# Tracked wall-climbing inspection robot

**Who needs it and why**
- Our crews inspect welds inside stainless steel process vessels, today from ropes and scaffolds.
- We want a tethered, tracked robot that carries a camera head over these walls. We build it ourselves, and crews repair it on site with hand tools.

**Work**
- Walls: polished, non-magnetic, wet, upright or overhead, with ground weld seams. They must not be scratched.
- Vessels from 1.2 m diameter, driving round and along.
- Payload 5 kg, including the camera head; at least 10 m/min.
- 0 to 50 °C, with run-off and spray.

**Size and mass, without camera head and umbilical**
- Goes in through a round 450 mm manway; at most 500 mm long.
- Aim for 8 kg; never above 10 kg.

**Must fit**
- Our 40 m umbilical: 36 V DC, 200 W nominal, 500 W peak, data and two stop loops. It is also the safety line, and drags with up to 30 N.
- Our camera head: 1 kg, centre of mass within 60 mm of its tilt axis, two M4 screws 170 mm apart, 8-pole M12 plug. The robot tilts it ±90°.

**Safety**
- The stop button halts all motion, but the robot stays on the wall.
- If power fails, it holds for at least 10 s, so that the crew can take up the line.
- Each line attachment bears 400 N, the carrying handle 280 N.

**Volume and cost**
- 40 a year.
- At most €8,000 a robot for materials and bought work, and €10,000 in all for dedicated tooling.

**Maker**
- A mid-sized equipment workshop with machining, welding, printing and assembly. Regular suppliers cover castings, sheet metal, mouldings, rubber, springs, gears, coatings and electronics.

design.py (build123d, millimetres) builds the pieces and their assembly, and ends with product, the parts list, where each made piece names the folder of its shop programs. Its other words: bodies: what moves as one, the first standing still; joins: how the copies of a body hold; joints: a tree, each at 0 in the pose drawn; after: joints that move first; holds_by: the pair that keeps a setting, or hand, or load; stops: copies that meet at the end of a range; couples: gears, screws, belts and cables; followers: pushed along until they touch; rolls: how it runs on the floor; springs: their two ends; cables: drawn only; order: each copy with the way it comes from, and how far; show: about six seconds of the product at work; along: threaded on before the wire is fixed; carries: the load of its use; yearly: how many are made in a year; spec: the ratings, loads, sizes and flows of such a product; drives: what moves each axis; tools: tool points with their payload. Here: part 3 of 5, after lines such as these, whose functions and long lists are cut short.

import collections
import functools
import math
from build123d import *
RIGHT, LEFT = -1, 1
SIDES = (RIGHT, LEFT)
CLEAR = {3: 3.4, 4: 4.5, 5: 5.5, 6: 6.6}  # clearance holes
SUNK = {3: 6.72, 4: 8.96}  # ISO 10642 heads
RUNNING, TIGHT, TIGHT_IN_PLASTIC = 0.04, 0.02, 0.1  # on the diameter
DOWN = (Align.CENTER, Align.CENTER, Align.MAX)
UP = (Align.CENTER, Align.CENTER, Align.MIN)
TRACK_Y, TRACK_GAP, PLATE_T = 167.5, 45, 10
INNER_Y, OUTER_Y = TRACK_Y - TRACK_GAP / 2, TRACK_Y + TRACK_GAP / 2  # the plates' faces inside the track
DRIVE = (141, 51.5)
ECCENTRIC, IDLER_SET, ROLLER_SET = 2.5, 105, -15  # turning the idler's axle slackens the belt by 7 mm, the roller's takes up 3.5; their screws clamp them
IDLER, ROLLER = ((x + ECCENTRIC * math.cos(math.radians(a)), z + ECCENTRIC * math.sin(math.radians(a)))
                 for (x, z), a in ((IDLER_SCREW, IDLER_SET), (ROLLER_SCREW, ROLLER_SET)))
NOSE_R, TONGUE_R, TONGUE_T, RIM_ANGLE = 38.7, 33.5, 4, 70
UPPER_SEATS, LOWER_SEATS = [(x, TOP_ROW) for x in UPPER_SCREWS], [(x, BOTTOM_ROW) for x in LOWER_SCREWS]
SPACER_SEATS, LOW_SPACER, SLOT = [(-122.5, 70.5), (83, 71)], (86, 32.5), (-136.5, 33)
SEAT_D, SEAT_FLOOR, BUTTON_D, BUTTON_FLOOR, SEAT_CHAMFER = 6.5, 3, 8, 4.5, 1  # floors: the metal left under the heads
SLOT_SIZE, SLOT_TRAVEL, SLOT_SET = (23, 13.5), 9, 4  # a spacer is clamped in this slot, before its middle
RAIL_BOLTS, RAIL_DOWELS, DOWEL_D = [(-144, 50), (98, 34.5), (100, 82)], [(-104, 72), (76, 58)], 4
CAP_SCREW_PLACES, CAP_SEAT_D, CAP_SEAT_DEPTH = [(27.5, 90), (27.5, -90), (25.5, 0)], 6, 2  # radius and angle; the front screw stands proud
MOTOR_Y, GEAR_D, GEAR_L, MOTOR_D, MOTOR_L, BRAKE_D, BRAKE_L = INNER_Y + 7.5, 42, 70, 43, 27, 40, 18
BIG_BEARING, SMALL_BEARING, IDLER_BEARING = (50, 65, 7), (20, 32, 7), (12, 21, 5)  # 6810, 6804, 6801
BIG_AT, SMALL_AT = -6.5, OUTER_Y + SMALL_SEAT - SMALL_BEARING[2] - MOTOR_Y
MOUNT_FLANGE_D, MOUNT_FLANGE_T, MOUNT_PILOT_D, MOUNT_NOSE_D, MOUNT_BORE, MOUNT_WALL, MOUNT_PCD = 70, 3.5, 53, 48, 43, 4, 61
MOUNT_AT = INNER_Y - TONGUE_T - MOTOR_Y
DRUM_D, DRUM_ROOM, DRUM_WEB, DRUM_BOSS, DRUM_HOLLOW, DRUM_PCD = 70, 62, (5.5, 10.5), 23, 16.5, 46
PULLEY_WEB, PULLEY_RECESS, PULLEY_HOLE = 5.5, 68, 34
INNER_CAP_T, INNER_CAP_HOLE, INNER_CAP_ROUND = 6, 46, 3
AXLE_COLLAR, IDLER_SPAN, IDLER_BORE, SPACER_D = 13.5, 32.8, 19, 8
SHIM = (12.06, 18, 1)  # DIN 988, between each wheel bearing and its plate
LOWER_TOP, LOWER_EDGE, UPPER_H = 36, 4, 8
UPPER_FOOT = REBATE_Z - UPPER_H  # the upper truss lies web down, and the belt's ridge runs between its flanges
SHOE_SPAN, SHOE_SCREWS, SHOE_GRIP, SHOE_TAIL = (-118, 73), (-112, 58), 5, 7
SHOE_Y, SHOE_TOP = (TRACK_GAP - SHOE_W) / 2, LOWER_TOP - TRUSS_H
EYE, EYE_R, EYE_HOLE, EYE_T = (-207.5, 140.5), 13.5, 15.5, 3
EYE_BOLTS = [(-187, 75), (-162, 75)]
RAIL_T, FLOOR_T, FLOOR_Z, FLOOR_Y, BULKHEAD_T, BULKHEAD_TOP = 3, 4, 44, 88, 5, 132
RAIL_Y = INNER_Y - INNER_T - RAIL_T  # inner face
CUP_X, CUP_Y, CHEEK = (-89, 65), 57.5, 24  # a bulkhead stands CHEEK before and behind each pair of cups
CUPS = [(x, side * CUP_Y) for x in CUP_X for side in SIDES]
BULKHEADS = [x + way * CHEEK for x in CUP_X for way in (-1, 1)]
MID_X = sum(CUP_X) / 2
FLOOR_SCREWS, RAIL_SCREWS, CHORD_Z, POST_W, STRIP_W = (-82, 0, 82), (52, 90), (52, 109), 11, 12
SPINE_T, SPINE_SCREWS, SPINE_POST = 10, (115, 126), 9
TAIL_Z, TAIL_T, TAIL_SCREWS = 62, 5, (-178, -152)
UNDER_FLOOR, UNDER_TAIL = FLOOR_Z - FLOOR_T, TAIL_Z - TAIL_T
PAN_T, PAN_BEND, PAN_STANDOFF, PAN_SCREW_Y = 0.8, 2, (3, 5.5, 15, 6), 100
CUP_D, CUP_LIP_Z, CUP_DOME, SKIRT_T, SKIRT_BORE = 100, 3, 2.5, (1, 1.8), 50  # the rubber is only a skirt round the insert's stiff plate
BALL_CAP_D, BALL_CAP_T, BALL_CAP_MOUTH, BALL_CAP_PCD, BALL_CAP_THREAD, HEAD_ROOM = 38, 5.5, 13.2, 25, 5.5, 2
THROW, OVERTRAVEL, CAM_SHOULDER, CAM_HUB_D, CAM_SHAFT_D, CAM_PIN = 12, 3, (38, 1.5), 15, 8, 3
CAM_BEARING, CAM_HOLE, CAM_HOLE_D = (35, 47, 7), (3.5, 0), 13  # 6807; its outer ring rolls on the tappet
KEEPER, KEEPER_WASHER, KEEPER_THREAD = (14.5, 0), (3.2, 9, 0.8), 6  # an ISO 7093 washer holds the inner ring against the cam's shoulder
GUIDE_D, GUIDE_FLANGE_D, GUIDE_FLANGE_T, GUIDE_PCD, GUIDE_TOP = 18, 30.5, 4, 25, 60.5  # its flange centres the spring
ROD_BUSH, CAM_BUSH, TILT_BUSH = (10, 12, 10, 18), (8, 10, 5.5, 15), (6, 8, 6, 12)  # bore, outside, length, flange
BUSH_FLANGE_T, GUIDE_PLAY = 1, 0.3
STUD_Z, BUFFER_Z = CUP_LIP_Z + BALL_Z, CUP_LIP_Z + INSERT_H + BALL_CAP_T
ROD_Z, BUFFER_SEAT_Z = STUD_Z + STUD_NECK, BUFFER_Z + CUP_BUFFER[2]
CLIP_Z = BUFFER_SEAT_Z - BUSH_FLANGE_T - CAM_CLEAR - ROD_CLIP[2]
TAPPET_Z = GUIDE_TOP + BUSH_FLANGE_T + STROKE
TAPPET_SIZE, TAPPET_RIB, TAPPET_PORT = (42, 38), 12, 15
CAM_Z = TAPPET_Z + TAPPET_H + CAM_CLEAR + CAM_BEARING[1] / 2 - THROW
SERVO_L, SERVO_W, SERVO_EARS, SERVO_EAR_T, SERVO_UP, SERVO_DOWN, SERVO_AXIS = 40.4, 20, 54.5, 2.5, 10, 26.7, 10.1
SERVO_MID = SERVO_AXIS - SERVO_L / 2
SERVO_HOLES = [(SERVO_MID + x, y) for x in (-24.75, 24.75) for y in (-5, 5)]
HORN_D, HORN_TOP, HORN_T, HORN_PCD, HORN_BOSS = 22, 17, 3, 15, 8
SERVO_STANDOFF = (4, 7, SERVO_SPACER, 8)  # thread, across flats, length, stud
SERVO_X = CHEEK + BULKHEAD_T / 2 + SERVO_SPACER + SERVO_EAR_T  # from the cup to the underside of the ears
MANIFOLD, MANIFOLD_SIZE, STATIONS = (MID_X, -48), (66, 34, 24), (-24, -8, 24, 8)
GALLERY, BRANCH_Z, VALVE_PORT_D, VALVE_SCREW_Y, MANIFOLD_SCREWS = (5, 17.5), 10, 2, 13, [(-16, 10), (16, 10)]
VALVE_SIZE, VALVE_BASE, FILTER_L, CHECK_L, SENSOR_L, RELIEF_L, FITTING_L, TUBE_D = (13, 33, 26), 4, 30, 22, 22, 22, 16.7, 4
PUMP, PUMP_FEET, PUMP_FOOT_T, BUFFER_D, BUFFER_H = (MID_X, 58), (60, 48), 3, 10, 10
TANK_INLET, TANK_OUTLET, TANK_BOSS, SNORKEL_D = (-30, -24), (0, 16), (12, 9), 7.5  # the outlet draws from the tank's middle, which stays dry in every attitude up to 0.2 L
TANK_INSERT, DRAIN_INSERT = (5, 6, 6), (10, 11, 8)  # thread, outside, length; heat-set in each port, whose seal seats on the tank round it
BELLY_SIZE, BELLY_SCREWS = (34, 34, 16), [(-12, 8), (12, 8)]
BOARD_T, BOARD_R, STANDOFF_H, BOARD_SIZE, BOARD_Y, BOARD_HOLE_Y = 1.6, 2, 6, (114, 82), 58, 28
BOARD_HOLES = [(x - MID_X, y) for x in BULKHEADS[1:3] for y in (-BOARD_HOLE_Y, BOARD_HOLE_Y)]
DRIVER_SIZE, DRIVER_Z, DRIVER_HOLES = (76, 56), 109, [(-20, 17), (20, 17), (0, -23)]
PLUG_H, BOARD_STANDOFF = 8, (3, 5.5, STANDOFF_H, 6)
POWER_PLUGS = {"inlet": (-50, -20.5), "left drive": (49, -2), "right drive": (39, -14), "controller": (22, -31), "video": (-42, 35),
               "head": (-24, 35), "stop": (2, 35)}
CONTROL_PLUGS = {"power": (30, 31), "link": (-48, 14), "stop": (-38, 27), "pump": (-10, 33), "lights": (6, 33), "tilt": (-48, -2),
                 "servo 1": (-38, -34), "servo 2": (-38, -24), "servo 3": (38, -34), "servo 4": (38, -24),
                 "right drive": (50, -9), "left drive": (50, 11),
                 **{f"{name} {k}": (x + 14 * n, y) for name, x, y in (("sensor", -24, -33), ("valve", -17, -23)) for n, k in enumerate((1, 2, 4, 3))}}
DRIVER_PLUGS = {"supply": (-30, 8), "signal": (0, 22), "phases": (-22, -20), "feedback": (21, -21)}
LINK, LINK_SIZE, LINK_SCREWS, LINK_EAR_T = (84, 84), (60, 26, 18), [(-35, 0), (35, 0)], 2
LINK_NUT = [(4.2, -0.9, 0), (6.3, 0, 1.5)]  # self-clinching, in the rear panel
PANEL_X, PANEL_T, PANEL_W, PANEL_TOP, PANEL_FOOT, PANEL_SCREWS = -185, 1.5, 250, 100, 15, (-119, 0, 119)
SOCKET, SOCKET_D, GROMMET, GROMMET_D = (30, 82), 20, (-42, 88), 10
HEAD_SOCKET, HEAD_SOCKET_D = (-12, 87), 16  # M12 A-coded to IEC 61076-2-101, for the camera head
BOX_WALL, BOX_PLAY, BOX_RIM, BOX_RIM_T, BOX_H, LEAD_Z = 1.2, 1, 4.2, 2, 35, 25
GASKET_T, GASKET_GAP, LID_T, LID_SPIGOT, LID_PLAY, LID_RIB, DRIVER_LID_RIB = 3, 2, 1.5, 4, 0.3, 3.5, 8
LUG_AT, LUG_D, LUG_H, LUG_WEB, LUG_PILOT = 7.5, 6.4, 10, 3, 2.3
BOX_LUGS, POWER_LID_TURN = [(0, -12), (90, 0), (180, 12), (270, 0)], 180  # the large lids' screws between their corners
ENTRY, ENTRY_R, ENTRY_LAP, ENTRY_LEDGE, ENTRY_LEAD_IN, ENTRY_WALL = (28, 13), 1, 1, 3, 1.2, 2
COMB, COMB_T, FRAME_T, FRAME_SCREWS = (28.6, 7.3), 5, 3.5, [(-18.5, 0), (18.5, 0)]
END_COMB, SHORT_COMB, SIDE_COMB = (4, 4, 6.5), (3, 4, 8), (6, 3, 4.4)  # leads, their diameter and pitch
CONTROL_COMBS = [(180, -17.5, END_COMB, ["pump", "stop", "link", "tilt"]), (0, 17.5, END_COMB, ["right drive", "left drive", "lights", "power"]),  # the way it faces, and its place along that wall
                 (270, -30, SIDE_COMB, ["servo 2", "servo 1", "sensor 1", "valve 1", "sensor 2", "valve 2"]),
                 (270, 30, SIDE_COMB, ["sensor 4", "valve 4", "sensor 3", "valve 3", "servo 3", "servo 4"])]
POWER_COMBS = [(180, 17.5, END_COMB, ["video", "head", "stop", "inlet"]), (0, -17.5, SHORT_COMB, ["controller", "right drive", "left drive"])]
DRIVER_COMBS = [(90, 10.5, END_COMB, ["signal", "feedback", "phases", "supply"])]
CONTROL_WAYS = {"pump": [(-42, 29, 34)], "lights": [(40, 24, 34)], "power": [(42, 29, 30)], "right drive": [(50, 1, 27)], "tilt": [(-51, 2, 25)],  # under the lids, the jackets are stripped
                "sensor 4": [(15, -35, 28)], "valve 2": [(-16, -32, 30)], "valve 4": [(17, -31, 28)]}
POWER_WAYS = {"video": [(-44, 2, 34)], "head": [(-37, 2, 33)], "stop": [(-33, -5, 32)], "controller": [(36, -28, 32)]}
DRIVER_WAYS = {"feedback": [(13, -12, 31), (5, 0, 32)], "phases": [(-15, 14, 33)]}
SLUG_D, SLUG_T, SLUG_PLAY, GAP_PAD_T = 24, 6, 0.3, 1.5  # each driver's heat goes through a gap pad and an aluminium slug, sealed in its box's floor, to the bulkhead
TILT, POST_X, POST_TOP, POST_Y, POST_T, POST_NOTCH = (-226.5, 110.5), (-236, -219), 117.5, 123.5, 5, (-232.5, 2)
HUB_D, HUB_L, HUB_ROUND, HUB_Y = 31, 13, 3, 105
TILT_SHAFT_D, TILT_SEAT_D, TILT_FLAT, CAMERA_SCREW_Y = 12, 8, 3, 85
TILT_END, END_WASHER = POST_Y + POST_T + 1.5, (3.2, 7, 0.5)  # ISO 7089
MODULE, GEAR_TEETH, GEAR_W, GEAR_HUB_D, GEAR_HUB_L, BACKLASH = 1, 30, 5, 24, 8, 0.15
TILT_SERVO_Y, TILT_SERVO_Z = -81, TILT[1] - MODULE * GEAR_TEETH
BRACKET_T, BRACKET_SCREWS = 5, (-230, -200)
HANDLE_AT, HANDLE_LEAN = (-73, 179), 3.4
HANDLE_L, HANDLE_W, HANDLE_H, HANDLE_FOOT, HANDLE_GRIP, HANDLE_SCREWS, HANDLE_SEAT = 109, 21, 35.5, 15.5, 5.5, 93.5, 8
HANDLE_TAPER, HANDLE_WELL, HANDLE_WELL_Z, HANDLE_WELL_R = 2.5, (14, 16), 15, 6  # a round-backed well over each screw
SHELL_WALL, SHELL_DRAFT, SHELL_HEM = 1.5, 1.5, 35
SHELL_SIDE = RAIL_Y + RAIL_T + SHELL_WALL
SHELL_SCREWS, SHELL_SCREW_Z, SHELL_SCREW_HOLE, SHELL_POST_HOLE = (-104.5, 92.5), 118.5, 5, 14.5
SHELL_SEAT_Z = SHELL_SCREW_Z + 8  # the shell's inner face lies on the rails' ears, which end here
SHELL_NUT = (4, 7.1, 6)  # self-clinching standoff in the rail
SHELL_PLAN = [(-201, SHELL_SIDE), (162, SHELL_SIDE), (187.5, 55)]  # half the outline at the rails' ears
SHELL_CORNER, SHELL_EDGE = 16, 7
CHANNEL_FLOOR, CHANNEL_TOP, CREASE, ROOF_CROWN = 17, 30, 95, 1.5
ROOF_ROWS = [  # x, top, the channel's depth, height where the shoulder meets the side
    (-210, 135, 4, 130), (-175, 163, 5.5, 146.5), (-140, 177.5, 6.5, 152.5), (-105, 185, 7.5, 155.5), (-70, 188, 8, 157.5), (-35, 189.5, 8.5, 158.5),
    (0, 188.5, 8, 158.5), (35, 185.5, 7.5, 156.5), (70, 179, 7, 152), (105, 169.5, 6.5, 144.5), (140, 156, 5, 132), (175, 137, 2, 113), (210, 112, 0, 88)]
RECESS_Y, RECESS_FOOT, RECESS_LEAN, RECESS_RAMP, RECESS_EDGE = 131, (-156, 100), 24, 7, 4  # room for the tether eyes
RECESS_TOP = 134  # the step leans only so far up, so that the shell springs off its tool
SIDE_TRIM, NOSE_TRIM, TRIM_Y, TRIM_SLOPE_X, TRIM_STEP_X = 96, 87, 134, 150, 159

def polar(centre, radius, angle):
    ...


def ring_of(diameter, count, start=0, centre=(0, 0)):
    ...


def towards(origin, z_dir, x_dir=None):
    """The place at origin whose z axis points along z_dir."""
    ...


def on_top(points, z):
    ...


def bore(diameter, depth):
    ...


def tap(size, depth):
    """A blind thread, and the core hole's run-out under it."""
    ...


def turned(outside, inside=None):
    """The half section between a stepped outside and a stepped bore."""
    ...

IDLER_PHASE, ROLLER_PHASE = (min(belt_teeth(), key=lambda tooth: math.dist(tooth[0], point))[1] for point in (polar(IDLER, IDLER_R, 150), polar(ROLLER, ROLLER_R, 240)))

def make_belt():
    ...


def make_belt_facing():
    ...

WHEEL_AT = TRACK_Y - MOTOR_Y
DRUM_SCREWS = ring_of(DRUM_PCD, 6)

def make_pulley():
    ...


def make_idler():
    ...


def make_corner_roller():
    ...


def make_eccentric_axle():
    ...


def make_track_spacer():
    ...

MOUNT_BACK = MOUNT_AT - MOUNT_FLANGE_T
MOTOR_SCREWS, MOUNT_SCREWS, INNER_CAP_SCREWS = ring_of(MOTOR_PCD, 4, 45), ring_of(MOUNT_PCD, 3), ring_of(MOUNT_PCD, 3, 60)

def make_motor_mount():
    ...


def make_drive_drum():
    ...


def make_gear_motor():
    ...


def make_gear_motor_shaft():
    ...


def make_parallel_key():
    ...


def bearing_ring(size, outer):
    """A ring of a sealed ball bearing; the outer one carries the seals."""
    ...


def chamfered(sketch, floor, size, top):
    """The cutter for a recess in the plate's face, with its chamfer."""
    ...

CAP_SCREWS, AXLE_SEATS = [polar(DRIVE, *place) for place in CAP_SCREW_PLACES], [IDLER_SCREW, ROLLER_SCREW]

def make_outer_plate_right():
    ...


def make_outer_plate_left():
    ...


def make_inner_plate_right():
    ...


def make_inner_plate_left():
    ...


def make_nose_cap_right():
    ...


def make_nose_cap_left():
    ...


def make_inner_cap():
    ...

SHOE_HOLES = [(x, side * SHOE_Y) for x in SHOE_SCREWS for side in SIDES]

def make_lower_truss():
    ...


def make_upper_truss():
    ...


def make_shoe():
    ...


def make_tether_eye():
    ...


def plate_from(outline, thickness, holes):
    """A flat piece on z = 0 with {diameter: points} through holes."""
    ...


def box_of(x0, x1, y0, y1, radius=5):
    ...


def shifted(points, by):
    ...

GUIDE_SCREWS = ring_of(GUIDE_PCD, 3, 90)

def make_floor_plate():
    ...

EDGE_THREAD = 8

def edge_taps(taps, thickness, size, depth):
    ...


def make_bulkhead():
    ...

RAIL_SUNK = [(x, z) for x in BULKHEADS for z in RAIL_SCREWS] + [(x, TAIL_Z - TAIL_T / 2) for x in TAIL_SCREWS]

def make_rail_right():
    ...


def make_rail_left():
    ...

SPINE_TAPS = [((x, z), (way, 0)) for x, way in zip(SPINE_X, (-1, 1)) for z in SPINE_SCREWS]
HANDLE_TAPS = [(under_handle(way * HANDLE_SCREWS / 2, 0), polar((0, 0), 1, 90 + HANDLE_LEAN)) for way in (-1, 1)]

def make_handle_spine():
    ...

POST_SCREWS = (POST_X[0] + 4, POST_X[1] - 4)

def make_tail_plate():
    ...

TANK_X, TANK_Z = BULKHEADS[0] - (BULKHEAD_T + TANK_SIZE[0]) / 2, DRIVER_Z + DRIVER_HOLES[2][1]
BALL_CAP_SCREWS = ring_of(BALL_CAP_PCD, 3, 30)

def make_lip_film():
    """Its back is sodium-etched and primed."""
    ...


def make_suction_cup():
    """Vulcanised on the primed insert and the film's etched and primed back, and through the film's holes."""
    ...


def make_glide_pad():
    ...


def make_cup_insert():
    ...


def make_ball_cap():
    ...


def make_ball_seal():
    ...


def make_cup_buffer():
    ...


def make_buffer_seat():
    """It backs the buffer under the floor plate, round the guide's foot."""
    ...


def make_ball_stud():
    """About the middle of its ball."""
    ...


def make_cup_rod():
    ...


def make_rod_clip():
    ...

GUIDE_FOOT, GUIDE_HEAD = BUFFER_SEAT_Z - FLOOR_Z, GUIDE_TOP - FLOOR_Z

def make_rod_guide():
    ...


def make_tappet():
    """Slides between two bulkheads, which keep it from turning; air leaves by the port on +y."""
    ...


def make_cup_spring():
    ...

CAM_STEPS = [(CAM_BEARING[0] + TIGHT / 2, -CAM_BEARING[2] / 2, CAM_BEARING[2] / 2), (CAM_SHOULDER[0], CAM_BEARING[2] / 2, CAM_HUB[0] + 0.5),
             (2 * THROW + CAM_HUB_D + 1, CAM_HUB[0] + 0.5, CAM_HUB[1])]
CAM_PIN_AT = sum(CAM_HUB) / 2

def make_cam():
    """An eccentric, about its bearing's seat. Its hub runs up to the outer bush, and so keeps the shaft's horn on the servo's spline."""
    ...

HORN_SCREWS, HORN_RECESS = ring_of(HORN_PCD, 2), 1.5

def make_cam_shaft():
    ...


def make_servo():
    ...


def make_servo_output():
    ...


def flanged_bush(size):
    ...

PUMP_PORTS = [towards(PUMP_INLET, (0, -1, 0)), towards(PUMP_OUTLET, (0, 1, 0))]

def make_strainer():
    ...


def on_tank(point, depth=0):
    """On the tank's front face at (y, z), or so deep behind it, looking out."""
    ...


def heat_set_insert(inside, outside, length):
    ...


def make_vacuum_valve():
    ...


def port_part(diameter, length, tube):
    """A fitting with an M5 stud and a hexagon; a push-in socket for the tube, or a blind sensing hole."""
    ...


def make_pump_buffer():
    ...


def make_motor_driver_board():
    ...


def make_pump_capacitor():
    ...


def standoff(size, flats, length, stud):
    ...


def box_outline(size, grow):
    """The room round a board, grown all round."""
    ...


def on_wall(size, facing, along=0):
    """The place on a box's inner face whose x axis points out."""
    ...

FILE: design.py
def box_lugs(size, turn=0):
    corners = [Pos(x * (size[0] / 2 - BOARD_R), y * (size[1] / 2 - BOARD_R)) * Rot(0, 0, math.degrees(math.atan2(y, x))) * Pos(BOARD_R + BOX_PLAY, 0) for x in (-1, 1) for y in (-1, 1)]
    between = [on_wall(size, *lug) for lug in BOX_LUGS if size == BOARD_SIZE]
    return [Rot(0, 0, turn) * place * Pos(LUG_AT, 0) for place in corners + between]


def on_entry(size, facing, along):
    """On the middle of the ledge that an entry's combs seat on, looking out of the box."""
    return on_wall(size, facing, along) * towards((ENTRY_LEDGE, 0, LEAD_Z), (1, 0, 0))


def entry_outline():
    with BuildSketch() as outline:
        RectangleRounded(*(length + 2 * ENTRY_WALL for length in ENTRY), ENTRY_R + ENTRY_WALL)
        SlotCenterToCenter(math.dist(*FRAME_SCREWS), LUG_D)
    return outline.sketch


def entry_window():
    with BuildSketch() as window:
        RectangleRounded(*(length - 2 * ENTRY_LAP for length in ENTRY), ENTRY_R)
    return window.sketch


def board_box(size, holes, combs, turn=0):
    socket, entries = chamfered(RectangleRounded(*ENTRY, ENTRY_R), 0, ENTRY_LEAD_IN, COMB_T), [on_entry(size, *comb[:2]) for comb in combs]
    with BuildPart() as box:
        extrude(box_outline(size, BOX_WALL), BOX_H)
        extrude(Pos(0, 0, BOX_H) * box_outline(size, BOX_RIM), -BOX_RIM_T)
        with Locations(*[place * Pos(0, 0, BOX_H + GASKET_GAP - LUG_H) for place in box_lugs(size, turn)]):
            Box(LUG_AT, LUG_WEB, LUG_H - GASKET_GAP, align=(Align.MAX, Align.CENTER, Align.MIN))
            Cylinder(LUG_D / 2, LUG_H, align=UP)
            Cylinder(LUG_PILOT / 2, LUG_H, align=UP, mode=Mode.SUBTRACT)
        for entry in entries:
            extrude(entry * Pos(0, 0, -ENTRY_LEDGE) * entry_outline(), ENTRY_LEDGE + COMB_T)
            extrude(entry * entry_window(), -ENTRY_LEDGE, mode=Mode.SUBTRACT)
            add(entry * socket, mode=Mode.SUBTRACT)
            with Locations(*[entry * Pos(*point, COMB_T) for point in FRAME_SCREWS]):
                bore(LUG_PILOT, COMB_T + ENTRY_LEDGE - BOX_WALL)
        extrude(Pos(0, 0, BOX_WALL) * box_outline(size, 0), BOX_H, mode=Mode.SUBTRACT)
        with on_top(holes, BOX_WALL):
            bore(CLEAR[3], BOX_WALL)
    return box.part


def make_controller_box():
    return board_box(BOARD_SIZE, BOARD_HOLES, CONTROL_COMBS)


def make_power_box():
    return board_box(BOARD_SIZE, BOARD_HOLES, POWER_COMBS, POWER_LID_TURN)


def make_driver_box():
    plain = board_box(DRIVER_SIZE, DRIVER_HOLES, DRIVER_COMBS)
    with BuildPart() as box:
        add(plain)
        Cylinder((SLUG_D + SLUG_PLAY) / 2 + BOX_WALL, SLUG_T - 1, align=UP)
        Cylinder((SLUG_D + SLUG_PLAY) / 2, SLUG_T, align=UP, mode=Mode.SUBTRACT)
    return box.part


def make_comb_frame():
    return plate_from(entry_outline() - entry_window(), FRAME_T, {CLEAR[3]: FRAME_SCREWS})


def gasket_outline(size):
    with BuildSketch() as outline:
        add(box_outline(size, BOX_RIM))
        add(box_outline(size, 0), mode=Mode.SUBTRACT)
    return outline.sketch


def make_box_gasket():
    return plate_from(gasket_outline(BOARD_SIZE), GASKET_T, {})


def make_driver_gasket():
    return plate_from(gasket_outline(DRIVER_SIZE), GASKET_T, {})


def box_lid(size, rib):
    """It seats on the box's lugs, with the gasket squeezed by a third; its rib stiffens and centres it."""
    with BuildPart() as lid:
        with BuildSketch(Plane.XY.offset(-LID_SPIGOT)):
            add(box_outline(size, -LID_PLAY))
            add(box_outline(size, -LID_PLAY - LID_T), mode=Mode.SUBTRACT)
        extrude(amount=LID_SPIGOT + rib)
        with BuildSketch():
            add(box_outline(size, BOX_RIM))
            with Locations(*[place * Pos(-LUG_D / 2, 0) for place in box_lugs(size)]):
                SlotCenterToCenter(LUG_D, LUG_D)
            with Locations(*box_lugs(size)):
                Circle(CLEAR[3] / 2, mode=Mode.SUBTRACT)
        extrude(amount=LID_T)
    return lid.part


def make_box_lid():
    return box_lid(BOARD_SIZE, LID_RIB)


def make_driver_lid():
    return box_lid(DRIVER_SIZE, DRIVER_LID_RIB)


def comb_outline(count, diameter, pitch):
    """One of a pair, at its free size; their joint lies on y = 0, with half a hole for each lead."""
    with BuildSketch() as outline:
        Rectangle(*COMB, align=(Align.CENTER, Align.MIN))
        fillet(outline.vertices().group_by(Axis.Y)[-1], ENTRY_R)
        with GridLocations(pitch, 0, count, 1):
            Circle(diameter / 2, mode=Mode.SUBTRACT)
    return outline.sketch


def make_end_comb():
    return plate_from(comb_outline(*END_COMB), COMB_T, {})


def make_short_comb():
    return plate_from(comb_outline(*SHORT_COMB), COMB_T, {})


def make_side_comb():
    return plate_from(comb_outline(*SIDE_COMB), COMB_T, {})


def make_heat_slug():
    with BuildPart() as slug:
        Cylinder(SLUG_D / 2, SLUG_T, align=UP)
    return slug.part


def make_gap_pad():
    with BuildPart() as pad:
        Cylinder(SLUG_D / 2, GAP_PAD_T, align=UP)
    return pad.part


def make_belly_camera():
    """Hangs under z = 0; the lens and a ring of lamps look down through its window."""
    with BuildPart() as camera:
        with BuildSketch():
            RectangleRounded(*BELLY_SIZE[:2], 5)
        extrude(amount=-BELLY_SIZE[2])
        with on_top([(0, 0)], -BELLY_SIZE[2]):
            Cylinder(9, 5, align=DOWN)
        fillet(camera.edges().sort_by(Axis.Z)[0], 4)
        with on_top(BELLY_SCREWS, 0):
            bore(3, 6)
    return camera.part


def make_link_nut():
    with BuildPart() as nut:
        for diameter, z0, z1 in LINK_NUT:
            with on_top([(0, 0)], z0):
                Cylinder(diameter / 2, z1 - z0, align=UP)
        Hole(1.5)
    return nut.part


def make_video_link():
    with BuildPart() as link:
        with BuildSketch():
            RectangleRounded(*LINK_SIZE[:2], 2)
        extrude(amount=LINK_SIZE[2])
        with BuildSketch():
            RectangleRounded(math.dist(*LINK_SCREWS) + 9, 12, 2)
            with Locations(*LINK_SCREWS):
                Circle(CLEAR[3] / 2, mode=Mode.SUBTRACT)
        extrude(amount=LINK_EAR_T)
    return link.part


def make_umbilical_socket():
    """The flange lies on the panel's back at z = 0; the plug comes from +z."""
    with BuildPart() as socket:
        revolve(turned([(SOCKET_D, -8.5, -2.5), (24, -2.5, 0), (SOCKET_D, 0, 13)]), Axis.Z)
        with on_top([(0, 0)], 13):
            bore(17, 12)
        with on_top(ring_of(11, 7) + [(0, 0)], -12):
            Cylinder(0.75, 22, align=UP)
    return socket.part


def make_head_socket():
    with BuildPart() as socket:
        revolve(turned([(HEAD_SOCKET_D, -9, -3), (20, -3, 0), (HEAD_SOCKET_D, 0, 10)]), Axis.Z)
        with on_top([(0, 0)], 10):
            bore(12, 9)
        Cylinder(4.2, 9.5, align=UP)
        with on_top(ring_of(5.5, 7) + [(0, 0)], 9.5):
            bore(0.8, 8)
        with on_top(ring_of(5.5, 7) + [(0, 0)], -9):
            Cylinder(0.6, 4, align=DOWN)
    return socket.part


def panel_nut(size):
    with BuildPart() as nut:
        with BuildSketch():
            RegularPolygon(size / 2 + 1.5, 6, major_radius=False)
            Circle(size / 2, mode=Mode.SUBTRACT)
        extrude(amount=2.5)
    return nut.part


def make_grommet():
    with BuildPart() as grommet:
        revolve(turned([(GROMMET_D + 3, -1.5, 0), (GROMMET_D, 0, PANEL_T), (GROMMET_D + 3, PANEL_T, PANEL_T + 1.5)], [(6, -1.5, PANEL_T + 1.5)]), Axis.Z)
    return grommet.part


# ---------------------------------------------------------------- camera tilt

POST_TAPS = [((x, TAIL_Z), (0, -1)) for x in POST_SCREWS]

BRACKET_TAPS = [((x, TAIL_Z), (0, -1)) for x in BRACKET_SCREWS]
BRACKET_THREAD = TILT_SERVO_Z - SERVO_W / 2 - TAIL_Z
TILT_SERVO_SCREWS = [(TILT[0] - x, TILT_SERVO_Z + y) for x, y in SERVO_HOLES]


def post_outline():
    with BuildSketch() as outline:
        add(box_of(*POST_X, TAIL_Z, POST_TOP, 0.5))
        with Locations((POST_NOTCH[0], POST_TOP)):  # the camera's lead is tied in this notch
            Circle(POST_NOTCH[1], mode=Mode.SUBTRACT)
    return outline.sketch


def make_tilt_post():
    with BuildPart() as post:
        add(plate_from(post_outline(), POST_T, {TILT_BUSH[1]: [TILT]}))
        edge_taps(POST_TAPS, POST_T, 3, EDGE_THREAD)
    return post.part


def bracket_outline():
    middle = TILT[0] - SERVO_MID
    with BuildSketch() as outline:
        add(box_of(middle - 29, middle + 29, TAIL_Z, TILT_SERVO_Z + SERVO_W / 2, 1))
        with Locations((middle, TILT_SERVO_Z + 5)):
            RectangleRounded(SERVO_L + 0.6, SERVO_W + 10.6, 0.5, mode=Mode.SUBTRACT)
    return outline.sketch


def make_servo_bracket():
    with BuildPart() as bracket:
        add(plate_from(bracket_outline(), BRACKET_T, {4: TILT_SERVO_SCREWS}))
        edge_taps(BRACKET_TAPS, BRACKET_T, 3, BRACKET_THREAD)
    return bracket.part


TILT_JOURNAL_Y, TILT_END_THREAD, TILT_FLAT_L, SET_FLAT, SET_FLAT_L = POST_Y - BUSH_FLANGE_T - 0.2, 9, 200, 0.6, 7
TILT_STEPS = [(TILT_BUSH[0] - RUNNING, -TILT_END, -TILT_JOURNAL_Y), (TILT_SEAT_D - RUNNING, -TILT_JOURNAL_Y, -HUB_Y), (TILT_SHAFT_D - RUNNING, -HUB_Y, HUB_Y),
              (TILT_SEAT_D - RUNNING, HUB_Y, TILT_JOURNAL_Y), (TILT_BUSH[0] - RUNNING, TILT_JOURNAL_Y, TILT_END)]


def make_tilt_shaft():
    """The camera head's feet are screwed on the long flat, which faces +y; the hubs' set screws bear on the short flats opposite."""
    with BuildPart() as shaft:
        revolve(turned(TILT_STEPS), Axis.Z)
        with Locations((0, TILT_FLAT, 0)):
            Box(TILT_SHAFT_D, TILT_SHAFT_D, TILT_FLAT_L, align=(Align.CENTER, Align.MIN, Align.CENTER), mode=Mode.SUBTRACT)
        with Locations(*[(0, SET_FLAT - TILT_SEAT_D / 2, way * (HUB_Y + HUB_L / 2)) for way in (-1, 1)]):
            Box(TILT_SEAT_D, 2, SET_FLAT_L, align=(Align.CENTER, Align.MAX, Align.CENTER), mode=Mode.SUBTRACT)
        with Locations(*[towards((0, TILT_FLAT, way * CAMERA_SCREW_Y), (0, 1, 0)) for way in (-1, 1)]):
            bore(4, TILT_SHAFT_D)
        with Locations(*[towards((0, 0, way * TILT_END), (0, 0, way)) for way in (-1, 1)]):
            tap(3, TILT_END_THREAD)
    return shaft.part


def make_tilt_hub():
    with BuildPart() as hub:
        Cylinder(HUB_D / 2, HUB_L, align=UP)
        fillet(hub.edges().filter_by(GeomType.CIRCLE), HUB_ROUND)
        revolve(turned([(2 * HUB_D, 0, HUB_L)], [(TILT_SEAT_D, 0, HUB_L)]), Axis.Z, mode=Mode.INTERSECT)
        with Locations(towards((0, -HUB_D / 2, HUB_L / 2), (0, -1, 0))):
            bore(4, HUB_D / 2)
    return hub.part


def gear_outline():
    """Involute teeth at 20 degrees; one points to +x."""
    pitch_r = MODULE * GEAR_TEETH / 2
    base, tip, root = pitch_r * math.cos(math.radians(20)), pitch_r + MODULE, pitch_r - 1.25 * MODULE
    involute = lambda r: math.degrees(math.tan(math.acos(base / r)) - math.acos(base / r))
    half = lambda r: math.degrees((math.pi * MODULE / 2 - BACKLASH) / (2 * pitch_r)) + involute(pitch_r) - involute(max(r, base))
    radii = [root, base + 0.05, pitch_r, tip]
    with BuildSketch() as outline:
        with BuildLine():
            for k in range(GEAR_TEETH):
                rise, fall = ([polar((0, 0), r, 360 * k / GEAR_TEETH + way * half(r)) for r in radii] for way in (-1, 1))
                Line(*rise[:2])
                ThreePointArc(*rise[1:])
                Line(rise[3], fall[3])
                ThreePointArc(*fall[:0:-1])
                Polyline(fall[1], fall[0], polar((0, 0), root, 360 * (k + 1) / GEAR_TEETH - half(root)))
        make_face()
    return outline.sketch


def make_tilt_gear():
    with BuildPart() as gear:
        Cylinder(GEAR_HUB_D / 2, GEAR_HUB_L, align=UP)
        extrude(Pos(0, 0, GEAR_HUB_L) * gear_outline(), GEAR_W, dir=(0, 0, 1))
        Cylinder(TILT_SHAFT_D / 2, GEAR_HUB_L + GEAR_W, align=UP, mode=Mode.SUBTRACT)
        with Locations(towards((0, GEAR_HUB_D / 2, GEAR_HUB_L / 2), (0, 1, 0))):
            bore(4, GEAR_HUB_D / 2)
    return gear.part


def make_servo_gear():
    with BuildPart() as gear:
        extrude(gear_outline(), GEAR_W, dir=(0, 0, 1))
        with on_top([(0, 0)], GEAR_W):
            bore(HORN_BOSS + 0.1, GEAR_W)
        with on_top(HORN_SCREWS, GEAR_W):
            bore(CLEAR[3], GEAR_W)
    return gear.part


# ---------------------------------------------------------------- shell and handle

def roof_section(k, wall):
    """The roof across the robot at row k, or its underside."""
    x, top, depth, side = ROOF_ROWS[k]
    before, after = ROOF_ROWS[max(k - 1, 0)], ROOF_ROWS[min(k + 1, len(ROOF_ROWS) - 1)]
    rise, side_rise = ((after[i] - before[i]) / (after[0] - before[0]) for i in (1, 3))
    fall = (top - ROOF_CROWN - side) / (SHELL_SIDE - CREASE)
    drop, side_drop = wall * math.hypot(1, rise), wall * math.hypot(1, side_rise, fall)
    shift = wall * math.tan(math.atan2(depth, CHANNEL_TOP - CHANNEL_FLOOR) / 2)
    half = [(CHANNEL_FLOOR + shift, top - depth - drop, 4), (CHANNEL_TOP + shift, top - drop, 4),
            (CREASE - wall * math.tan(math.atan(fall) / 2), top - ROOF_CROWN - drop, 8), (SHELL_SIDE + 10, side - 10 * fall - side_drop, 0)]
    corners = [(Vector(x, -y, z), blend) for y, z, blend in half[::-1]] + [(Vector(x, y, z), blend) for y, z, blend in half]
    edges, last = [], corners[0][0]
    for (a, _), (b, blend), (c, _) in zip(corners, corners[1:], corners[2:]):
        start, end = b + (a - b).normalized() * blend, b + (c - b).normalized() * blend
        edges += [Edge.make_line(last, start), Edge.make_bezier(start, b, end)]
        last = end
    foot = [last, corners[-1][0], Vector(x, SHELL_SIDE + 10, 0), Vector(x, -SHELL_SIDE - 10, 0), corners[0][0]]
    return Wire(edges + [Edge.make_line(a, b) for a, b in zip(foot, foot[1:])])


def shell_plan(z, wall):
    """The outline of the drafted walls at height z."""
    inset = wall + (z - SHELL_SEAT_Z) * math.tan(math.radians(SHELL_DRAFT))
    with BuildSketch(Plane.XY.offset(z)) as plan:
        Polygon(*[(x, -y) for x, y in SHELL_PLAN], *SHELL_PLAN[::-1], align=None)
        offset(amount=-inset, kind=Kind.INTERSECTION)
        fillet(plan.vertices(), SHELL_CORNER - inset)
    return plan.sketch


def eye_room(side, wall):
    """The step in the side wall that clears a tether eye."""
    wires = []
    for z in (0, RECESS_FOOT[1], RECESS_TOP, 200):
        y = RECESS_Y - wall - (z - SIDE_TRIM) * math.tan(math.radians(SHELL_DRAFT))
        x = RECESS_FOOT[0] - max(min(z, RECESS_TOP) - RECESS_FOOT[1], 0) * math.tan(math.radians(RECESS_LEAN)) + wall / 2
        wires.append(Wire.make_polygon([(-250, side * y, z), (x - RECESS_RAMP, side * y, z), (x + RECESS_RAMP, side * (y + 20), z), (-250, side * (y + 20), z)]))
    return Solid.make_loft(wires, ruled=True)


@functools.cache
def shell_body(wall, foot):
    """All that lies inside the shell's outer skin (wall 0) or its inner skin, down to the height foot."""
    roof = Solid.make_loft([roof_section(k, wall) for k in range(len(ROOF_ROWS))])
    plans = [shell_plan(z, wall) for z in (foot, 200)]
    with BuildPart() as body:
        loft(plans, ruled=True)
        add(roof, mode=Mode.INTERSECT)
        walls = [f for f in body.faces() if f.bounding_box().min.Z < foot + 1]
        fillet([e for f in walls for e in f.edges() if e.bounding_box().min.Z > foot + 1], SHELL_EDGE - wall)
        rooms = [eye_room(side, wall) for side in SIDES]
        add(rooms, mode=Mode.SUBTRACT)
        steps = [e for f in body.faces() if min(room.distance_to(f.center()) for room in rooms) < 0.01 for e in f.edges()]
        fillet([e for e in steps if steps.count(e) == 1 and e.bounding_box().max.Z > foot + 1], RECESS_EDGE - wall)
    return body.part


def make_shell():
    with BuildPart() as shell:
        add(shell_body(0, SHELL_HEM))
        add(shell_body(SHELL_WALL, SHELL_HEM - 4), mode=Mode.SUBTRACT)
        with BuildSketch(Plane.XZ):
            Polygon((-220, 0), (TRIM_STEP_X, 0), (TRIM_STEP_X, NOSE_TRIM), (TRIM_SLOPE_X, SIDE_TRIM), (-220, SIDE_TRIM), align=None)
        extrude(amount=SHELL_SIDE + 10, both=True, mode=Mode.SUBTRACT)
        with Locations(*[(0, side * (TRIM_Y + 20), NOSE_TRIM) for side in SIDES]):
            Box(400, 40, 100, align=DOWN, mode=Mode.SUBTRACT)
        with Locations(*[towards((x, side * (SHELL_SIDE + 2), SHELL_SCREW_Z), (0, side, 0)) for x in SHELL_SCREWS for side in SIDES]):
            bore(SHELL_SCREW_HOLE, 8)
        with on_top([(x, 0) for (x, _), _ in HANDLE_TAPS], 200):
            bore(SHELL_POST_HOLE, 40)
    return shell.part


def make_handle():
    half = HANDLE_L / 2
    with BuildPart() as handle:
        with BuildSketch(Plane.XZ) as side:
            Polygon((-half, 0), (half, 0), (half - HANDLE_TAPER, HANDLE_H), (HANDLE_TAPER - half, HANDLE_H), align=None)
            fillet(side.vertices().group_by(Axis.Y)[-1], 18)
            with Locations((0, HANDLE_H - HANDLE_GRIP)):
                RectangleRounded(HANDLE_L - 2 * HANDLE_FOOT, 2 * HANDLE_H, 14, align=(Align.CENTER, Align.MAX), mode=Mode.SUBTRACT)
        extrude(amount=HANDLE_W / 2, both=True)
        fillet([e for e in handle.edges() if e.center().Z > 0.1 and abs(e.center().Y) > 1], 1.2)
        with BuildSketch(Plane.XY.offset(HANDLE_WELL_Z)):
            with Locations((-half, 0), (half, 0)):
                RectangleRounded(2 * HANDLE_WELL[0], HANDLE_WELL[1], HANDLE_WELL_R)
        extrude(amount=HANDLE_H, mode=Mode.SUBTRACT)
        with on_top([(way * HANDLE_SCREWS / 2, 0) for way in (-1, 1)], HANDLE_H):
            bore(CLEAR[6], HANDLE_H)
            bore(10.5, HANDLE_H - HANDLE_SEAT)
    return handle.part


# ---------------------------------------------------------------- standard parts

def key_socket(across, depth, top):
    with BuildSketch(Plane.XY.offset(top - depth)) as hexagon:
        RegularPolygon(across / 2, 6, major_radius=False)
    return hexagon.sketch


@functools.cache
def standard_screw(name):
    """ISO 4762 cap, ISO 7380 button, ISO 10642 countersunk or ISO 4026 set screw, by its name."""
    standard, size = name.split()[:2]
    d, length = map(int, size[1:].split("x"))
    tip = [(0, -length), (0.39 * d, -length), (d / 2, 0.11 * d - length)]
    with BuildPart() as screw:
        with BuildSketch(Plane.XZ):
            with BuildLine():
                if standard == "ISO4762":
                    head, top, key = {3: 5.5, 4: 7, 5: 8.5, 6: 10}[d] / 2, d, {3: 2.5, 4: 3, 5: 4, 6: 5}[d]
                    Polyline(*tip, (d / 2, 0), (head, 0), (head, 0.9 * d), (head - 0.1 * d, d), (0, d), close=True)
                elif standard == "ISO7380":
                    head, top, key = 0.95 * d, 0.55 * d, {3: 2, 4: 2.5, 5: 3}[d]
                    Polyline((0.4 * d, top), (0, top), *tip, (d / 2, 0), (head, 0), (head, 0.08 * d))
                    RadiusArc((head, 0.08 * d), (0.4 * d, top), -d)
                elif standard == "ISO10642":
                    top, key = 0, {3: 2, 4: 2.5}[d]
                    Polyline(*tip, (d / 2, (d - SUNK[d]) / 2), (SUNK[d] / 2, 0), (0, 0), close=True)
                else:
                    top, key = 0, d / 2
                    Polyline(*tip, (d / 2, 0), (0, 0), close=True)
            make_face()
        revolve(axis=Axis.Z)
        extrude(key_socket(key, 0.42 * d, top), d, mode=Mode.SUBTRACT)
    return screw.part


def sleeve(inside, outside, length):
    """A washer or plain spacer, standing on z = 0."""
    with BuildPart() as part:
        Cylinder(outside / 2, length, align=UP)
        Cylinder(inside / 2, length, align=UP, mode=Mode.SUBTRACT)
    return part.part


def dowel(diameter, length):
    with BuildPart() as pin:
        revolve(turned([(diameter, 0, length)]), Axis.Z)
    return pin.part


def make_lid_screw():
    """A pan head screw for plastics, 2.9 x 9.5."""
    with BuildPart() as screw:
        with BuildSketch(Plane.XZ):
            Polygon((0, -9.5), (0.3, -9.5), (1.45, -7.2), (1.45, 0), (2.75, 0), (2.75, 1.4), (1.8, 2.4), (0, 2.4), align=None)
        revolve(axis=Axis.Z)
        with Locations(*[Pos(0, 0, 2.4) * Rot(0, 0, turn) for turn in (0, 90)]):
            Box(3, 0.6, 1.3, align=DOWN, mode=Mode.SUBTRACT)
    return screw.part


def make_relief_valve():
    with BuildPart() as valve:
        revolve(turned([(5, -4, 0), (9, 0, RELIEF_L - 5), (10, RELIEF_L - 5, RELIEF_L)]), Axis.Z)
        with BuildSketch():
            RegularPolygon(5, 6, major_radius=False)
        extrude(amount=4)
    return valve.part


# ---------------------------------------------------------------- places; the right side comes first

def across(point, y, way=RIGHT):
    """The place at (x, height) and y whose z axis points to that side."""
    return towards((point[0], y, point[1]), (0, way, 0))


def up(point, z, way=1):
    return towards((*point, z), (0, 0, way))


def in_plate(side, outer, point=(0, 0), height=0):
    """The place on a side plate, at a height over its face inside the track."""
    way = side if outer else -side
    return across(point, side * (OUTER_Y if outer else INNER_Y) + way * height, way)


def in_track(side, point=(0, 0), turn=0):
    return across(point, side * TRACK_Y) * Rot(0, 0, turn)


def in_drive(side, point=(0, 0), along=0, way=1):
    return across(DRIVE, side * MOTOR_Y, side) * up(point, along, way)


def inward(cup):
    return 1 if cup[0] < MID_X else -1


def on_cam(cup):
    """On a cam's axis over its cup, looking to its servo."""
    return towards((*cup, CAM_Z), (inward(cup), 0, 0), (0, 0, 1))


def cup_servo(cup):
    return towards((cup[0] + inward(cup) * SERVO_X, cup[1], CAM_Z), (-inward(cup), 0, 0), (0, -cup[1], 0))


def on_tappet(cup):
    return Pos(*cup, TAPPET_Z) * Rot(0, 0, 180 * (cup[1] > 0))


def on_tilt(y, way=RIGHT):
    return across(TILT, y, way)


PLATES = [(side, outer) for side in SIDES for outer in (False, True)]
WHEELS = [(side, centre, turn) for side in SIDES for centre, turn in ((IDLER, IDLER_SET), (ROLLER, ROLLER_SET))]
WHEEL_BEARINGS = [in_track(side, centre) * Pos(0, 0, z) for side, centre, _ in WHEELS for z in (IDLER_SPAN / 2, -IDLER_SPAN / 2 - IDLER_BEARING[2])]
WHEEL_SHIMS = [in_track(side, centre) * up((0, 0), way * (IDLER_SPAN / 2 + IDLER_BEARING[2]), way) for side, centre, _ in WHEELS for way in (1, -1)]
SPACERS = SPACER_SEATS + [(SLOT[0] + SLOT_SET, SLOT[1]), LOW_SPACER]
CAMS = [on_cam(cup) * up((THROW, 0), 0, -1) for cup in CUPS]
CUP_SERVOS = [cup_servo(cup) for cup in CUPS]
TILT_SERVO = towards((TILT[0], TILT_SERVO_Y, TILT_SERVO_Z), (0, -1, 0), (-1, 0, 0))
TILT_HORN = towards((TILT[0], TILT_SERVO_Y, TILT_SERVO_Z), (0, -1, 0), (0, 0, 1))
HORNS = [on_cam(cup) * up((0, 0), SERVO_X, -1) for cup in CUPS]
TILT_HUBS = [on_tilt(-HUB_Y), on_tilt(HUB_Y + HUB_L)]
TILT_GEAR = on_tilt(TILT_SERVO_Y - HORN_TOP + GEAR_HUB_L)
ON_MANIFOLD, ON_PUMP, IN_TANK = Pos(*MANIFOLD, FLOOR_Z), Pos(*PUMP, FLOOR_Z + BUFFER_H), Pos(TANK_X, 0, TANK_Z)
SENSORS, BRANCHES = ([ON_MANIFOLD * towards((x, way * MANIFOLD_SIZE[1] / 2, BRANCH_Z), (0, way, 0)) for x in STATIONS] for way in (-1, 1))
GALLERY_PORT, RELIEF_PORT = (ON_MANIFOLD * towards((way * MANIFOLD_SIZE[0] / 2, *GALLERY), (way, 0, 0)) for way in (-1, 1))
TANK_PORT, FILTER_PORT, SUCTION_PORT, EXHAUST_PORT = IN_TANK * on_tank(TANK_INLET), IN_TANK * on_tank(TANK_OUTLET), *[ON_PUMP * port for port in PUMP_PORTS]
FITTINGS = [on_tappet(cup) * towards((0, TAPPET_SIZE[1] / 2, TAPPET_PORT), (0, 1, 0)) for cup in CUPS] + BRANCHES + [GALLERY_PORT, TANK_PORT, EXHAUST_PORT]
ON_LINK = towards((PANEL_X + PANEL_T, *LINK), (1, 0, 0))
VALVES = [ON_MANIFOLD * Pos(x, 0, MANIFOLD_SIZE[2]) for x in STATIONS]
BoardBox = collections.namedtuple("BoardBox", "place size holes combs plugs ways lid_turn", defaults=[0])
CONTROLLER = BoardBox(Pos(MID_X, -BOARD_Y, BULKHEAD_TOP), BOARD_SIZE, BOARD_HOLES, CONTROL_COMBS, CONTROL_PLUGS, CONTROL_WAYS)
POWER = BoardBox(Pos(MID_X, BOARD_Y, BULKHEAD_TOP), BOARD_SIZE, BOARD_HOLES, POWER_COMBS, POWER_PLUGS, POWER_WAYS, POWER_LID_TURN)
DRIVERS = [BoardBox(towards((BULKHEADS[3] + BULKHEAD_T / 2, side * CUP_Y, DRIVER_Z), (1, 0, 0)), DRIVER_SIZE, DRIVER_HOLES, DRIVER_COMBS, DRIVER_PLUGS, DRIVER_WAYS) for side in SIDES]
BOXES, ON_STANDOFFS = [CONTROLLER, POWER, *DRIVERS], Pos(0, 0, BOX_WALL + STANDOFF_H)
BOARD_FIXINGS = [box.place * ON_STANDOFFS * Pos(hole) for box in BOXES for hole in box.holes]
LIDS = [box.place * Pos(0, 0, BOX_H + GASKET_GAP) * Rot(0, 0, box.lid_turn) for box in BOXES]
GASKETS = [lid * Pos(0, 0, -(GASKET_GAP + GASKET_T) / 2) for lid in LIDS]
ENTRIES = [(box, kind, box.place * on_entry(box.size, facing, along)) for box in BOXES for facing, along, kind, _ in box.combs]
COMBS = [(kind, place * Rot(0, 0, turn)) for _, kind, place in ENTRIES for turn in (180, 0)]
HANDLE = Pos(HANDLE_AT[0], 0, HANDLE_AT[1]) * Rot(0, -HANDLE_LEAN, 0)
SHELL_FIXINGS = [across((x, SHELL_SCREW_Z), side * (RAIL_Y + RAIL_T), side) for side in SIDES for x in SHELL_SCREWS]
SHELL_GRIP = SHELL_WALL + (SHELL_SEAT_Z - SHELL_SCREW_Z + SHELL_SCREW_HOLE / 2) * math.tan(math.radians(SHELL_DRAFT))

# Screws in metal take medium thread lock; those through the shell and the boards are fitted dry. The boards' standoffs are set in sealant.
SCREWS = {
    "Floor screw": "ISO4762 M3x10", "Spine screw": "ISO4762 M4x12", "Rail screw": "ISO10642 M3x10", "Track bolt": "ISO4762 M5x10",
    "Plate screw": "ISO4762 M3x10", "Top screw": "ISO7380 M3x10", "Low spacer screw": "ISO7380 M3x12", "Axle screw": "ISO7380 M4x12", "Shoe screw": "ISO4762 M3x12",
    "Eye screw": "ISO4762 M5x12", "Motor screw": "ISO10642 M4x10", "Mount screw": "ISO10642 M3x8", "Thread-locked pulley screw": "ISO4762 M4x10",
    "Nose cap screw": "ISO4762 M3x8", "Nose screw": "ISO4762 M3x10", "Inner cap screw": "ISO7380 M3x10", "Guide screw": "ISO7380 M3x16", "Horn screw": "ISO7380 M3x6",
    "Keeper screw": "ISO7380 M3x6", "Tank screw": "ISO4762 M3x8", "Pan screw": "ISO7380 M3x6", "Link screw": "ISO4762 M3x6",
    "Ball cap screw": "ISO7380 M3x8", "Servo screw": "ISO4762 M4x8", "Manifold screw": "ISO4762 M4x10", "Valve screw": "ISO4762 M3x10", "Pump screw": "ISO4762 M3x6",
    "Board screw": "ISO4762 M3x5", "Belly camera screw": "ISO4762 M3x8", "Panel screw": "ISO4762 M3x6", "Post screw": "ISO4762 M3x12",
    "Thread-locked servo screw": "ISO4762 M4x8", "Gear screw": "ISO4762 M3x8", "Hub set screw": "ISO4026 M4x12", "Gear set screw": "ISO4026 M4x8",
    "Shaft end screw": "ISO4762 M3x8", "Camera screw": "ISO7380 M4x8", "Shell screw": "ISO7380 M4x8", "Handle screw": "ISO4762 M6x20"}

if __name__ == "__main__":
    screw = {name: standard_screw(size) for name, size in SCREWS.items()}
    bulkhead, belt, facing, pulley, idler, roller = make_bulkhead(), make_belt(), make_belt_facing(), make_pulley(), make_idler(), make_corner_roller()
    axle, spacer, lower_truss, upper_truss, shoe, eye = make_eccentric_axle(), make_track_spacer(), make_lower_truss(), make_upper_truss(), make_shoe(), make_tether_eye()
    mount, drum, motor, motor_shaft, key, inner_cap = make_motor_mount(), make_drive_drum(), make_gear_motor(), make_gear_motor_shaft(), make_parallel_key(), make_inner_cap()
    big, small, wheel, cam_rings = ([bearing_ring(size, outer) for outer in (False, True)] for size in (BIG_BEARING, SMALL_BEARING, IDLER_BEARING, CAM_BEARING))
    cup, insert, rod, guide, tappet, spring = make_suction_cup(), make_cup_insert(), make_cup_rod(), make_rod_guide(), make_tappet(), make_cup_spring()
    cam, cam_shaft, servo, horn, post, hub = make_cam(), make_cam_shaft(), make_servo(), make_servo_output(), make_tilt_post(), make_tilt_hub()
    rod_bush, cam_bush, tilt_bush = flanged_bush(ROD_BUSH), flanged_bush(CAM_BUSH), flanged_bush(TILT_BUSH)
    film, pad, ball_cap, ball_seal, cup_buffer = make_lip_film(), make_glide_pad(), make_ball_cap(), make_ball_seal(), make_cup_buffer()
    stud, clip, buffer_seat, strainer, link_nut, pan_standoff = make_ball_stud(), make_rod_clip(), make_buffer_seat(), make_strainer(), make_link_nut(), standoff(*PAN_STANDOFF)
    track_dowel, cam_pin, servo_spacer, board_standoff = dowel(DOWEL_D, 10), dowel(CAM_PIN, 14), standoff(*SERVO_STANDOFF), standoff(*BOARD_STANDOFF)
    shim, keeper, end_washer, shell_nut = (sleeve(*size) for size in (SHIM, KEEPER_WASHER, END_WASHER, SHELL_NUT))
    fitting, sensor, tank_insert = port_part(9, FITTING_L, True), port_part(10, SENSOR_L, False), heat_set_insert(*TANK_INSERT)
    valve, buffer, driver, slug, gap_pad = make_vacuum_valve(), make_pump_buffer(), make_motor_driver_board(), make_heat_slug(), make_gap_pad()
    capacitor = make_pump_capacitor()
    driver_box, big_lid, driver_lid, big_gasket, driver_gasket = make_driver_box(), make_box_lid(), make_driver_lid(), make_box_gasket(), make_driver_gasket()
    end_comb, short_comb, side_comb, comb_frame, lid_screw = make_end_comb(), make_short_comb(), make_side_comb(), make_comb_frame(), make_lid_screw()
    assembly = Compound(children=[
        Pos(0, 0, UNDER_FLOOR) * make_floor_plate(),  # Floor plate-1
        *[towards((x - BULKHEAD_T / 2, 0, 0), (1, 0, 0)) * bulkhead for x in BULKHEADS],  # Bulkhead
        *[up((x, y), UNDER_FLOOR, -1) * screw["Floor screw"] for x in BULKHEADS for y in FLOOR_SCREWS],  # Floor screw
        across((0, 0), SPINE_T / 2) * make_handle_spine(),  # Handle spine-1
        *[towards((x + way * BULKHEAD_T, 0, z), (way, 0, 0)) * screw["Spine screw"] for (x, z), (way, _) in SPINE_TAPS],  # Spine screw
        across((0, 0), -RAIL_Y) * make_rail_right(),  # Right rail-1
        across((0, 0), RAIL_Y, LEFT) * make_rail_left(),  # Left rail-1
        *[place * up((0, 0), 0, -1) * shell_nut for place in SHELL_FIXINGS],  # Shell nut
        Pos(0, 0, UNDER_TAIL) * make_tail_plate(),  # Tail plate-1
        *[across(point, side * (RAIL_Y + RAIL_T), side) * screw["Rail screw"] for side in SIDES for point in RAIL_SUNK],  # Rail screw

        in_plate(RIGHT, False) * make_inner_plate_right(),  # Right inner plate-1
        in_plate(LEFT, False) * make_inner_plate_left(),  # Left inner plate-1
        in_plate(RIGHT, True) * make_outer_plate_right(),  # Right outer plate-1
        in_plate(LEFT, True) * make_outer_plate_left(),  # Left outer plate-1
        in_plate(RIGHT, True) * make_nose_cap_right(),  # Right nose cap-1
        in_plate(LEFT, True) * make_nose_cap_left(),  # Left nose cap-1
        *[in_plate(side, True, point, PLATE_T - CAP_SEAT_DEPTH) * screw["Nose cap screw"] for side in SIDES for point in CAP_SCREWS[:2]],  # Nose cap screw
        *[in_plate(side, True, CAP_SCREWS[2], PLATE_T) * screw["Nose screw"] for side in SIDES],  # Nose screw
        *[across(point, side * RAIL_Y, side) * track_dowel for side in SIDES for point in RAIL_DOWELS],  # Track dowel
        *[across(point, side * RAIL_Y, -side) * screw["Track bolt"] for side in SIDES for point in RAIL_BOLTS],  # Track bolt
        *[across((0, 0), side * (RAIL_Y - EYE_T / 2)) * eye for side in SIDES],  # Tether eye
        *[across(point, side * (RAIL_Y - EYE_T), -side) * screw["Eye screw"] for side in SIDES for point in EYE_BOLTS],  # Eye screw
        *[Pos(0, side * TRACK_Y, LOWER_TOP) * lower_truss for side in SIDES],  # Lower truss
        *[up((0, side * TRACK_Y), UPPER_FOOT, -1) * upper_truss for side in SIDES],  # Upper truss
        *[in_track(side) * Pos(0, 0, way * SHOE_Y) * shoe for side in SIDES for way in SIDES],  # Shoe
        *[up((x, side * TRACK_Y + y), SHOE_TOP - SHOE_GRIP, -1) * screw["Shoe screw"] for side in SIDES for x, y in SHOE_HOLES],  # Shoe screw
        *[in_track(side, point) * spacer for side in SIDES for point in SPACERS],  # Track spacer

        *[in_plate(*plate, point, SEAT_FLOOR) * screw["Plate screw"] for plate in PLATES for point in LOWER_SEATS + SPACERS[:-1]],  # Plate screw
        *[in_plate(*plate, point, BUTTON_FLOOR) * screw["Top screw"] for plate in PLATES for point in UPPER_SEATS],  # Top screw
        *[in_plate(*plate, LOW_SPACER, BUTTON_FLOOR) * screw["Low spacer screw"] for plate in PLATES],  # Low spacer screw
        *[in_track(side, centre, turn) * up((0, 0), 0, -side) * axle for side, centre, turn in WHEELS],  # Eccentric axle
        *[in_plate(side, True, point, BUTTON_FLOOR) * screw["Axle screw"] for side in SIDES for point in AXLE_SEATS],  # Axle screw
        *[place * wheel[0] for place in WHEEL_BEARINGS],  # Wheel bearing inner ring
        *[place * wheel[1] for place in WHEEL_BEARINGS],  # Wheel bearing outer ring
        *[place * shim for place in WHEEL_SHIMS],  # Wheel shim
        *[in_track(side, IDLER, IDLER_PHASE) * idler for side in SIDES],  # Idler
        *[in_track(side, ROLLER, ROLLER_PHASE) * roller for side in SIDES],  # Corner roller
        *[in_track(side) * belt for side in SIDES],  # Track belt
        *[in_track(side) * facing for side in SIDES],  # Belt facing

        *[in_drive(side) * motor for side in SIDES],  # Gear motor
        *[in_drive(side) * motor_shaft for side in SIDES],  # Gear motor shaft
        *[in_drive(side) * key for side in SIDES],  # Parallel key
        *[in_drive(side) * mount for side in SIDES],  # Motor mount
        *[in_drive(side, point, MOUNT_WALL) * screw["Motor screw"] for side in SIDES for point in MOTOR_SCREWS],  # Motor screw
        *[in_drive(side, point, MOUNT_BACK, -1) * screw["Mount screw"] for side in SIDES for point in MOUNT_SCREWS],  # Mount screw
        *[in_plate(side, False, DRIVE, TONGUE_T) * inner_cap for side in SIDES],  # Inner cap
        *[in_drive(side, point, MOUNT_AT - INNER_CAP_T, -1) * screw["Inner cap screw"] for side in SIDES for point in INNER_CAP_SCREWS],  # Inner cap screw
        *[in_drive(side, along=BIG_AT) * big[0] for side in SIDES],  # Drum bearing inner ring
        *[in_drive(side, along=BIG_AT) * big[1] for side in SIDES],  # Drum bearing outer ring
        *[in_drive(side, along=SMALL_AT) * small[0] for side in SIDES],  # Nose bearing inner ring
        *[in_drive(side, along=SMALL_AT) * small[1] for side in SIDES],  # Nose bearing outer ring
        *[in_drive(side) * drum for side in SIDES],  # Drive drum
        *[in_drive(side, along=WHEEL_AT) * pulley for side in SIDES],  # Drive pulley
        *[in_drive(side, point, DRUM_WEB[1] + PULLEY_WEB) * screw["Thread-locked pulley screw"] for side in SIDES for point in DRUM_SCREWS],  # Thread-locked pulley screw

        *[up(at, FLOOR_Z) * guide for at in CUPS],  # Rod guide
        *[up(at, BUFFER_SEAT_Z) * buffer_seat for at in CUPS],  # Buffer seat
        *[up(point, BUFFER_SEAT_Z + HEAD_ROOM, -1) * screw["Guide screw"] for at in CUPS for point in shifted(GUIDE_SCREWS, at)],  # Guide screw
        *[up(at, z, way) * rod_bush for at in CUPS for z, way in ((GUIDE_TOP, 1), (FLOOR_Z + GUIDE_FOOT, -1))],  # Rod bush
        *[up(at, FLOOR_Z) * spring for at in CUPS],  # Cup spring
        *[on_tappet(at) * tappet for at in CUPS],  # Tappet
        *[up(at, ROD_Z) * rod for at in CUPS],  # Cup rod
        *[up(at, CLIP_Z) * clip for at in CUPS],  # Rod clip
        *[up(at, STUD_Z) * stud for at in CUPS],  # Ball stud
        *[up(at, CUP_LIP_Z) * insert for at in CUPS],  # Cup insert
        *[up(at, CUP_LIP_Z) * cup for at in CUPS],  # Suction cup
        *[up(at, CUP_LIP_Z) * film for at in CUPS],  # Lip film
        *[up(at, CUP_LIP_Z + CUP_DOME) * pad for at in CUPS],  # Glide pad
        *[up(at, STUD_Z) * ball_seal for at in CUPS],  # Ball seal
        *[up(at, CUP_LIP_Z) * ball_cap for at in CUPS],  # Ball cap
        *[up(point, BUFFER_Z - HEAD_ROOM) * screw["Ball cap screw"] for at in CUPS for point in shifted(BALL_CAP_SCREWS, at)],  # Ball cap screw
        *[up(at, BUFFER_Z) * cup_buffer for at in CUPS],  # Cup buffer
        *[on_cam(at) * up((0, 0), way * (CHEEK - BULKHEAD_T / 2), -way) * cam_bush for at in CUPS for way in (1, -1)],  # Cam bush
        *[place * cam for place in CAMS],  # Cam
        *[place * Pos(0, 0, CAM_STEPS[0][1]) * cam_rings[0] for place in CAMS],  # Cam bearing inner ring
        *[place * Pos(0, 0, CAM_STEPS[0][1]) * cam_rings[1] for place in CAMS],  # Cam bearing outer ring
        *[place * up(KEEPER, CAM_STEPS[0][1], -1) * keeper for place in CAMS],  # Keeper washer
        *[place * up(KEEPER, CAM_STEPS[0][1] - KEEPER_WASHER[2], -1) * screw["Keeper screw"] for place in CAMS],  # Keeper screw
        *[on_cam(at) * cam_shaft for at in CUPS],  # Cam shaft
        *[on_cam(at) * towards((0, -7, -CAM_PIN_AT), (0, 1, 0)) * cam_pin for at in CUPS],  # Cam pin
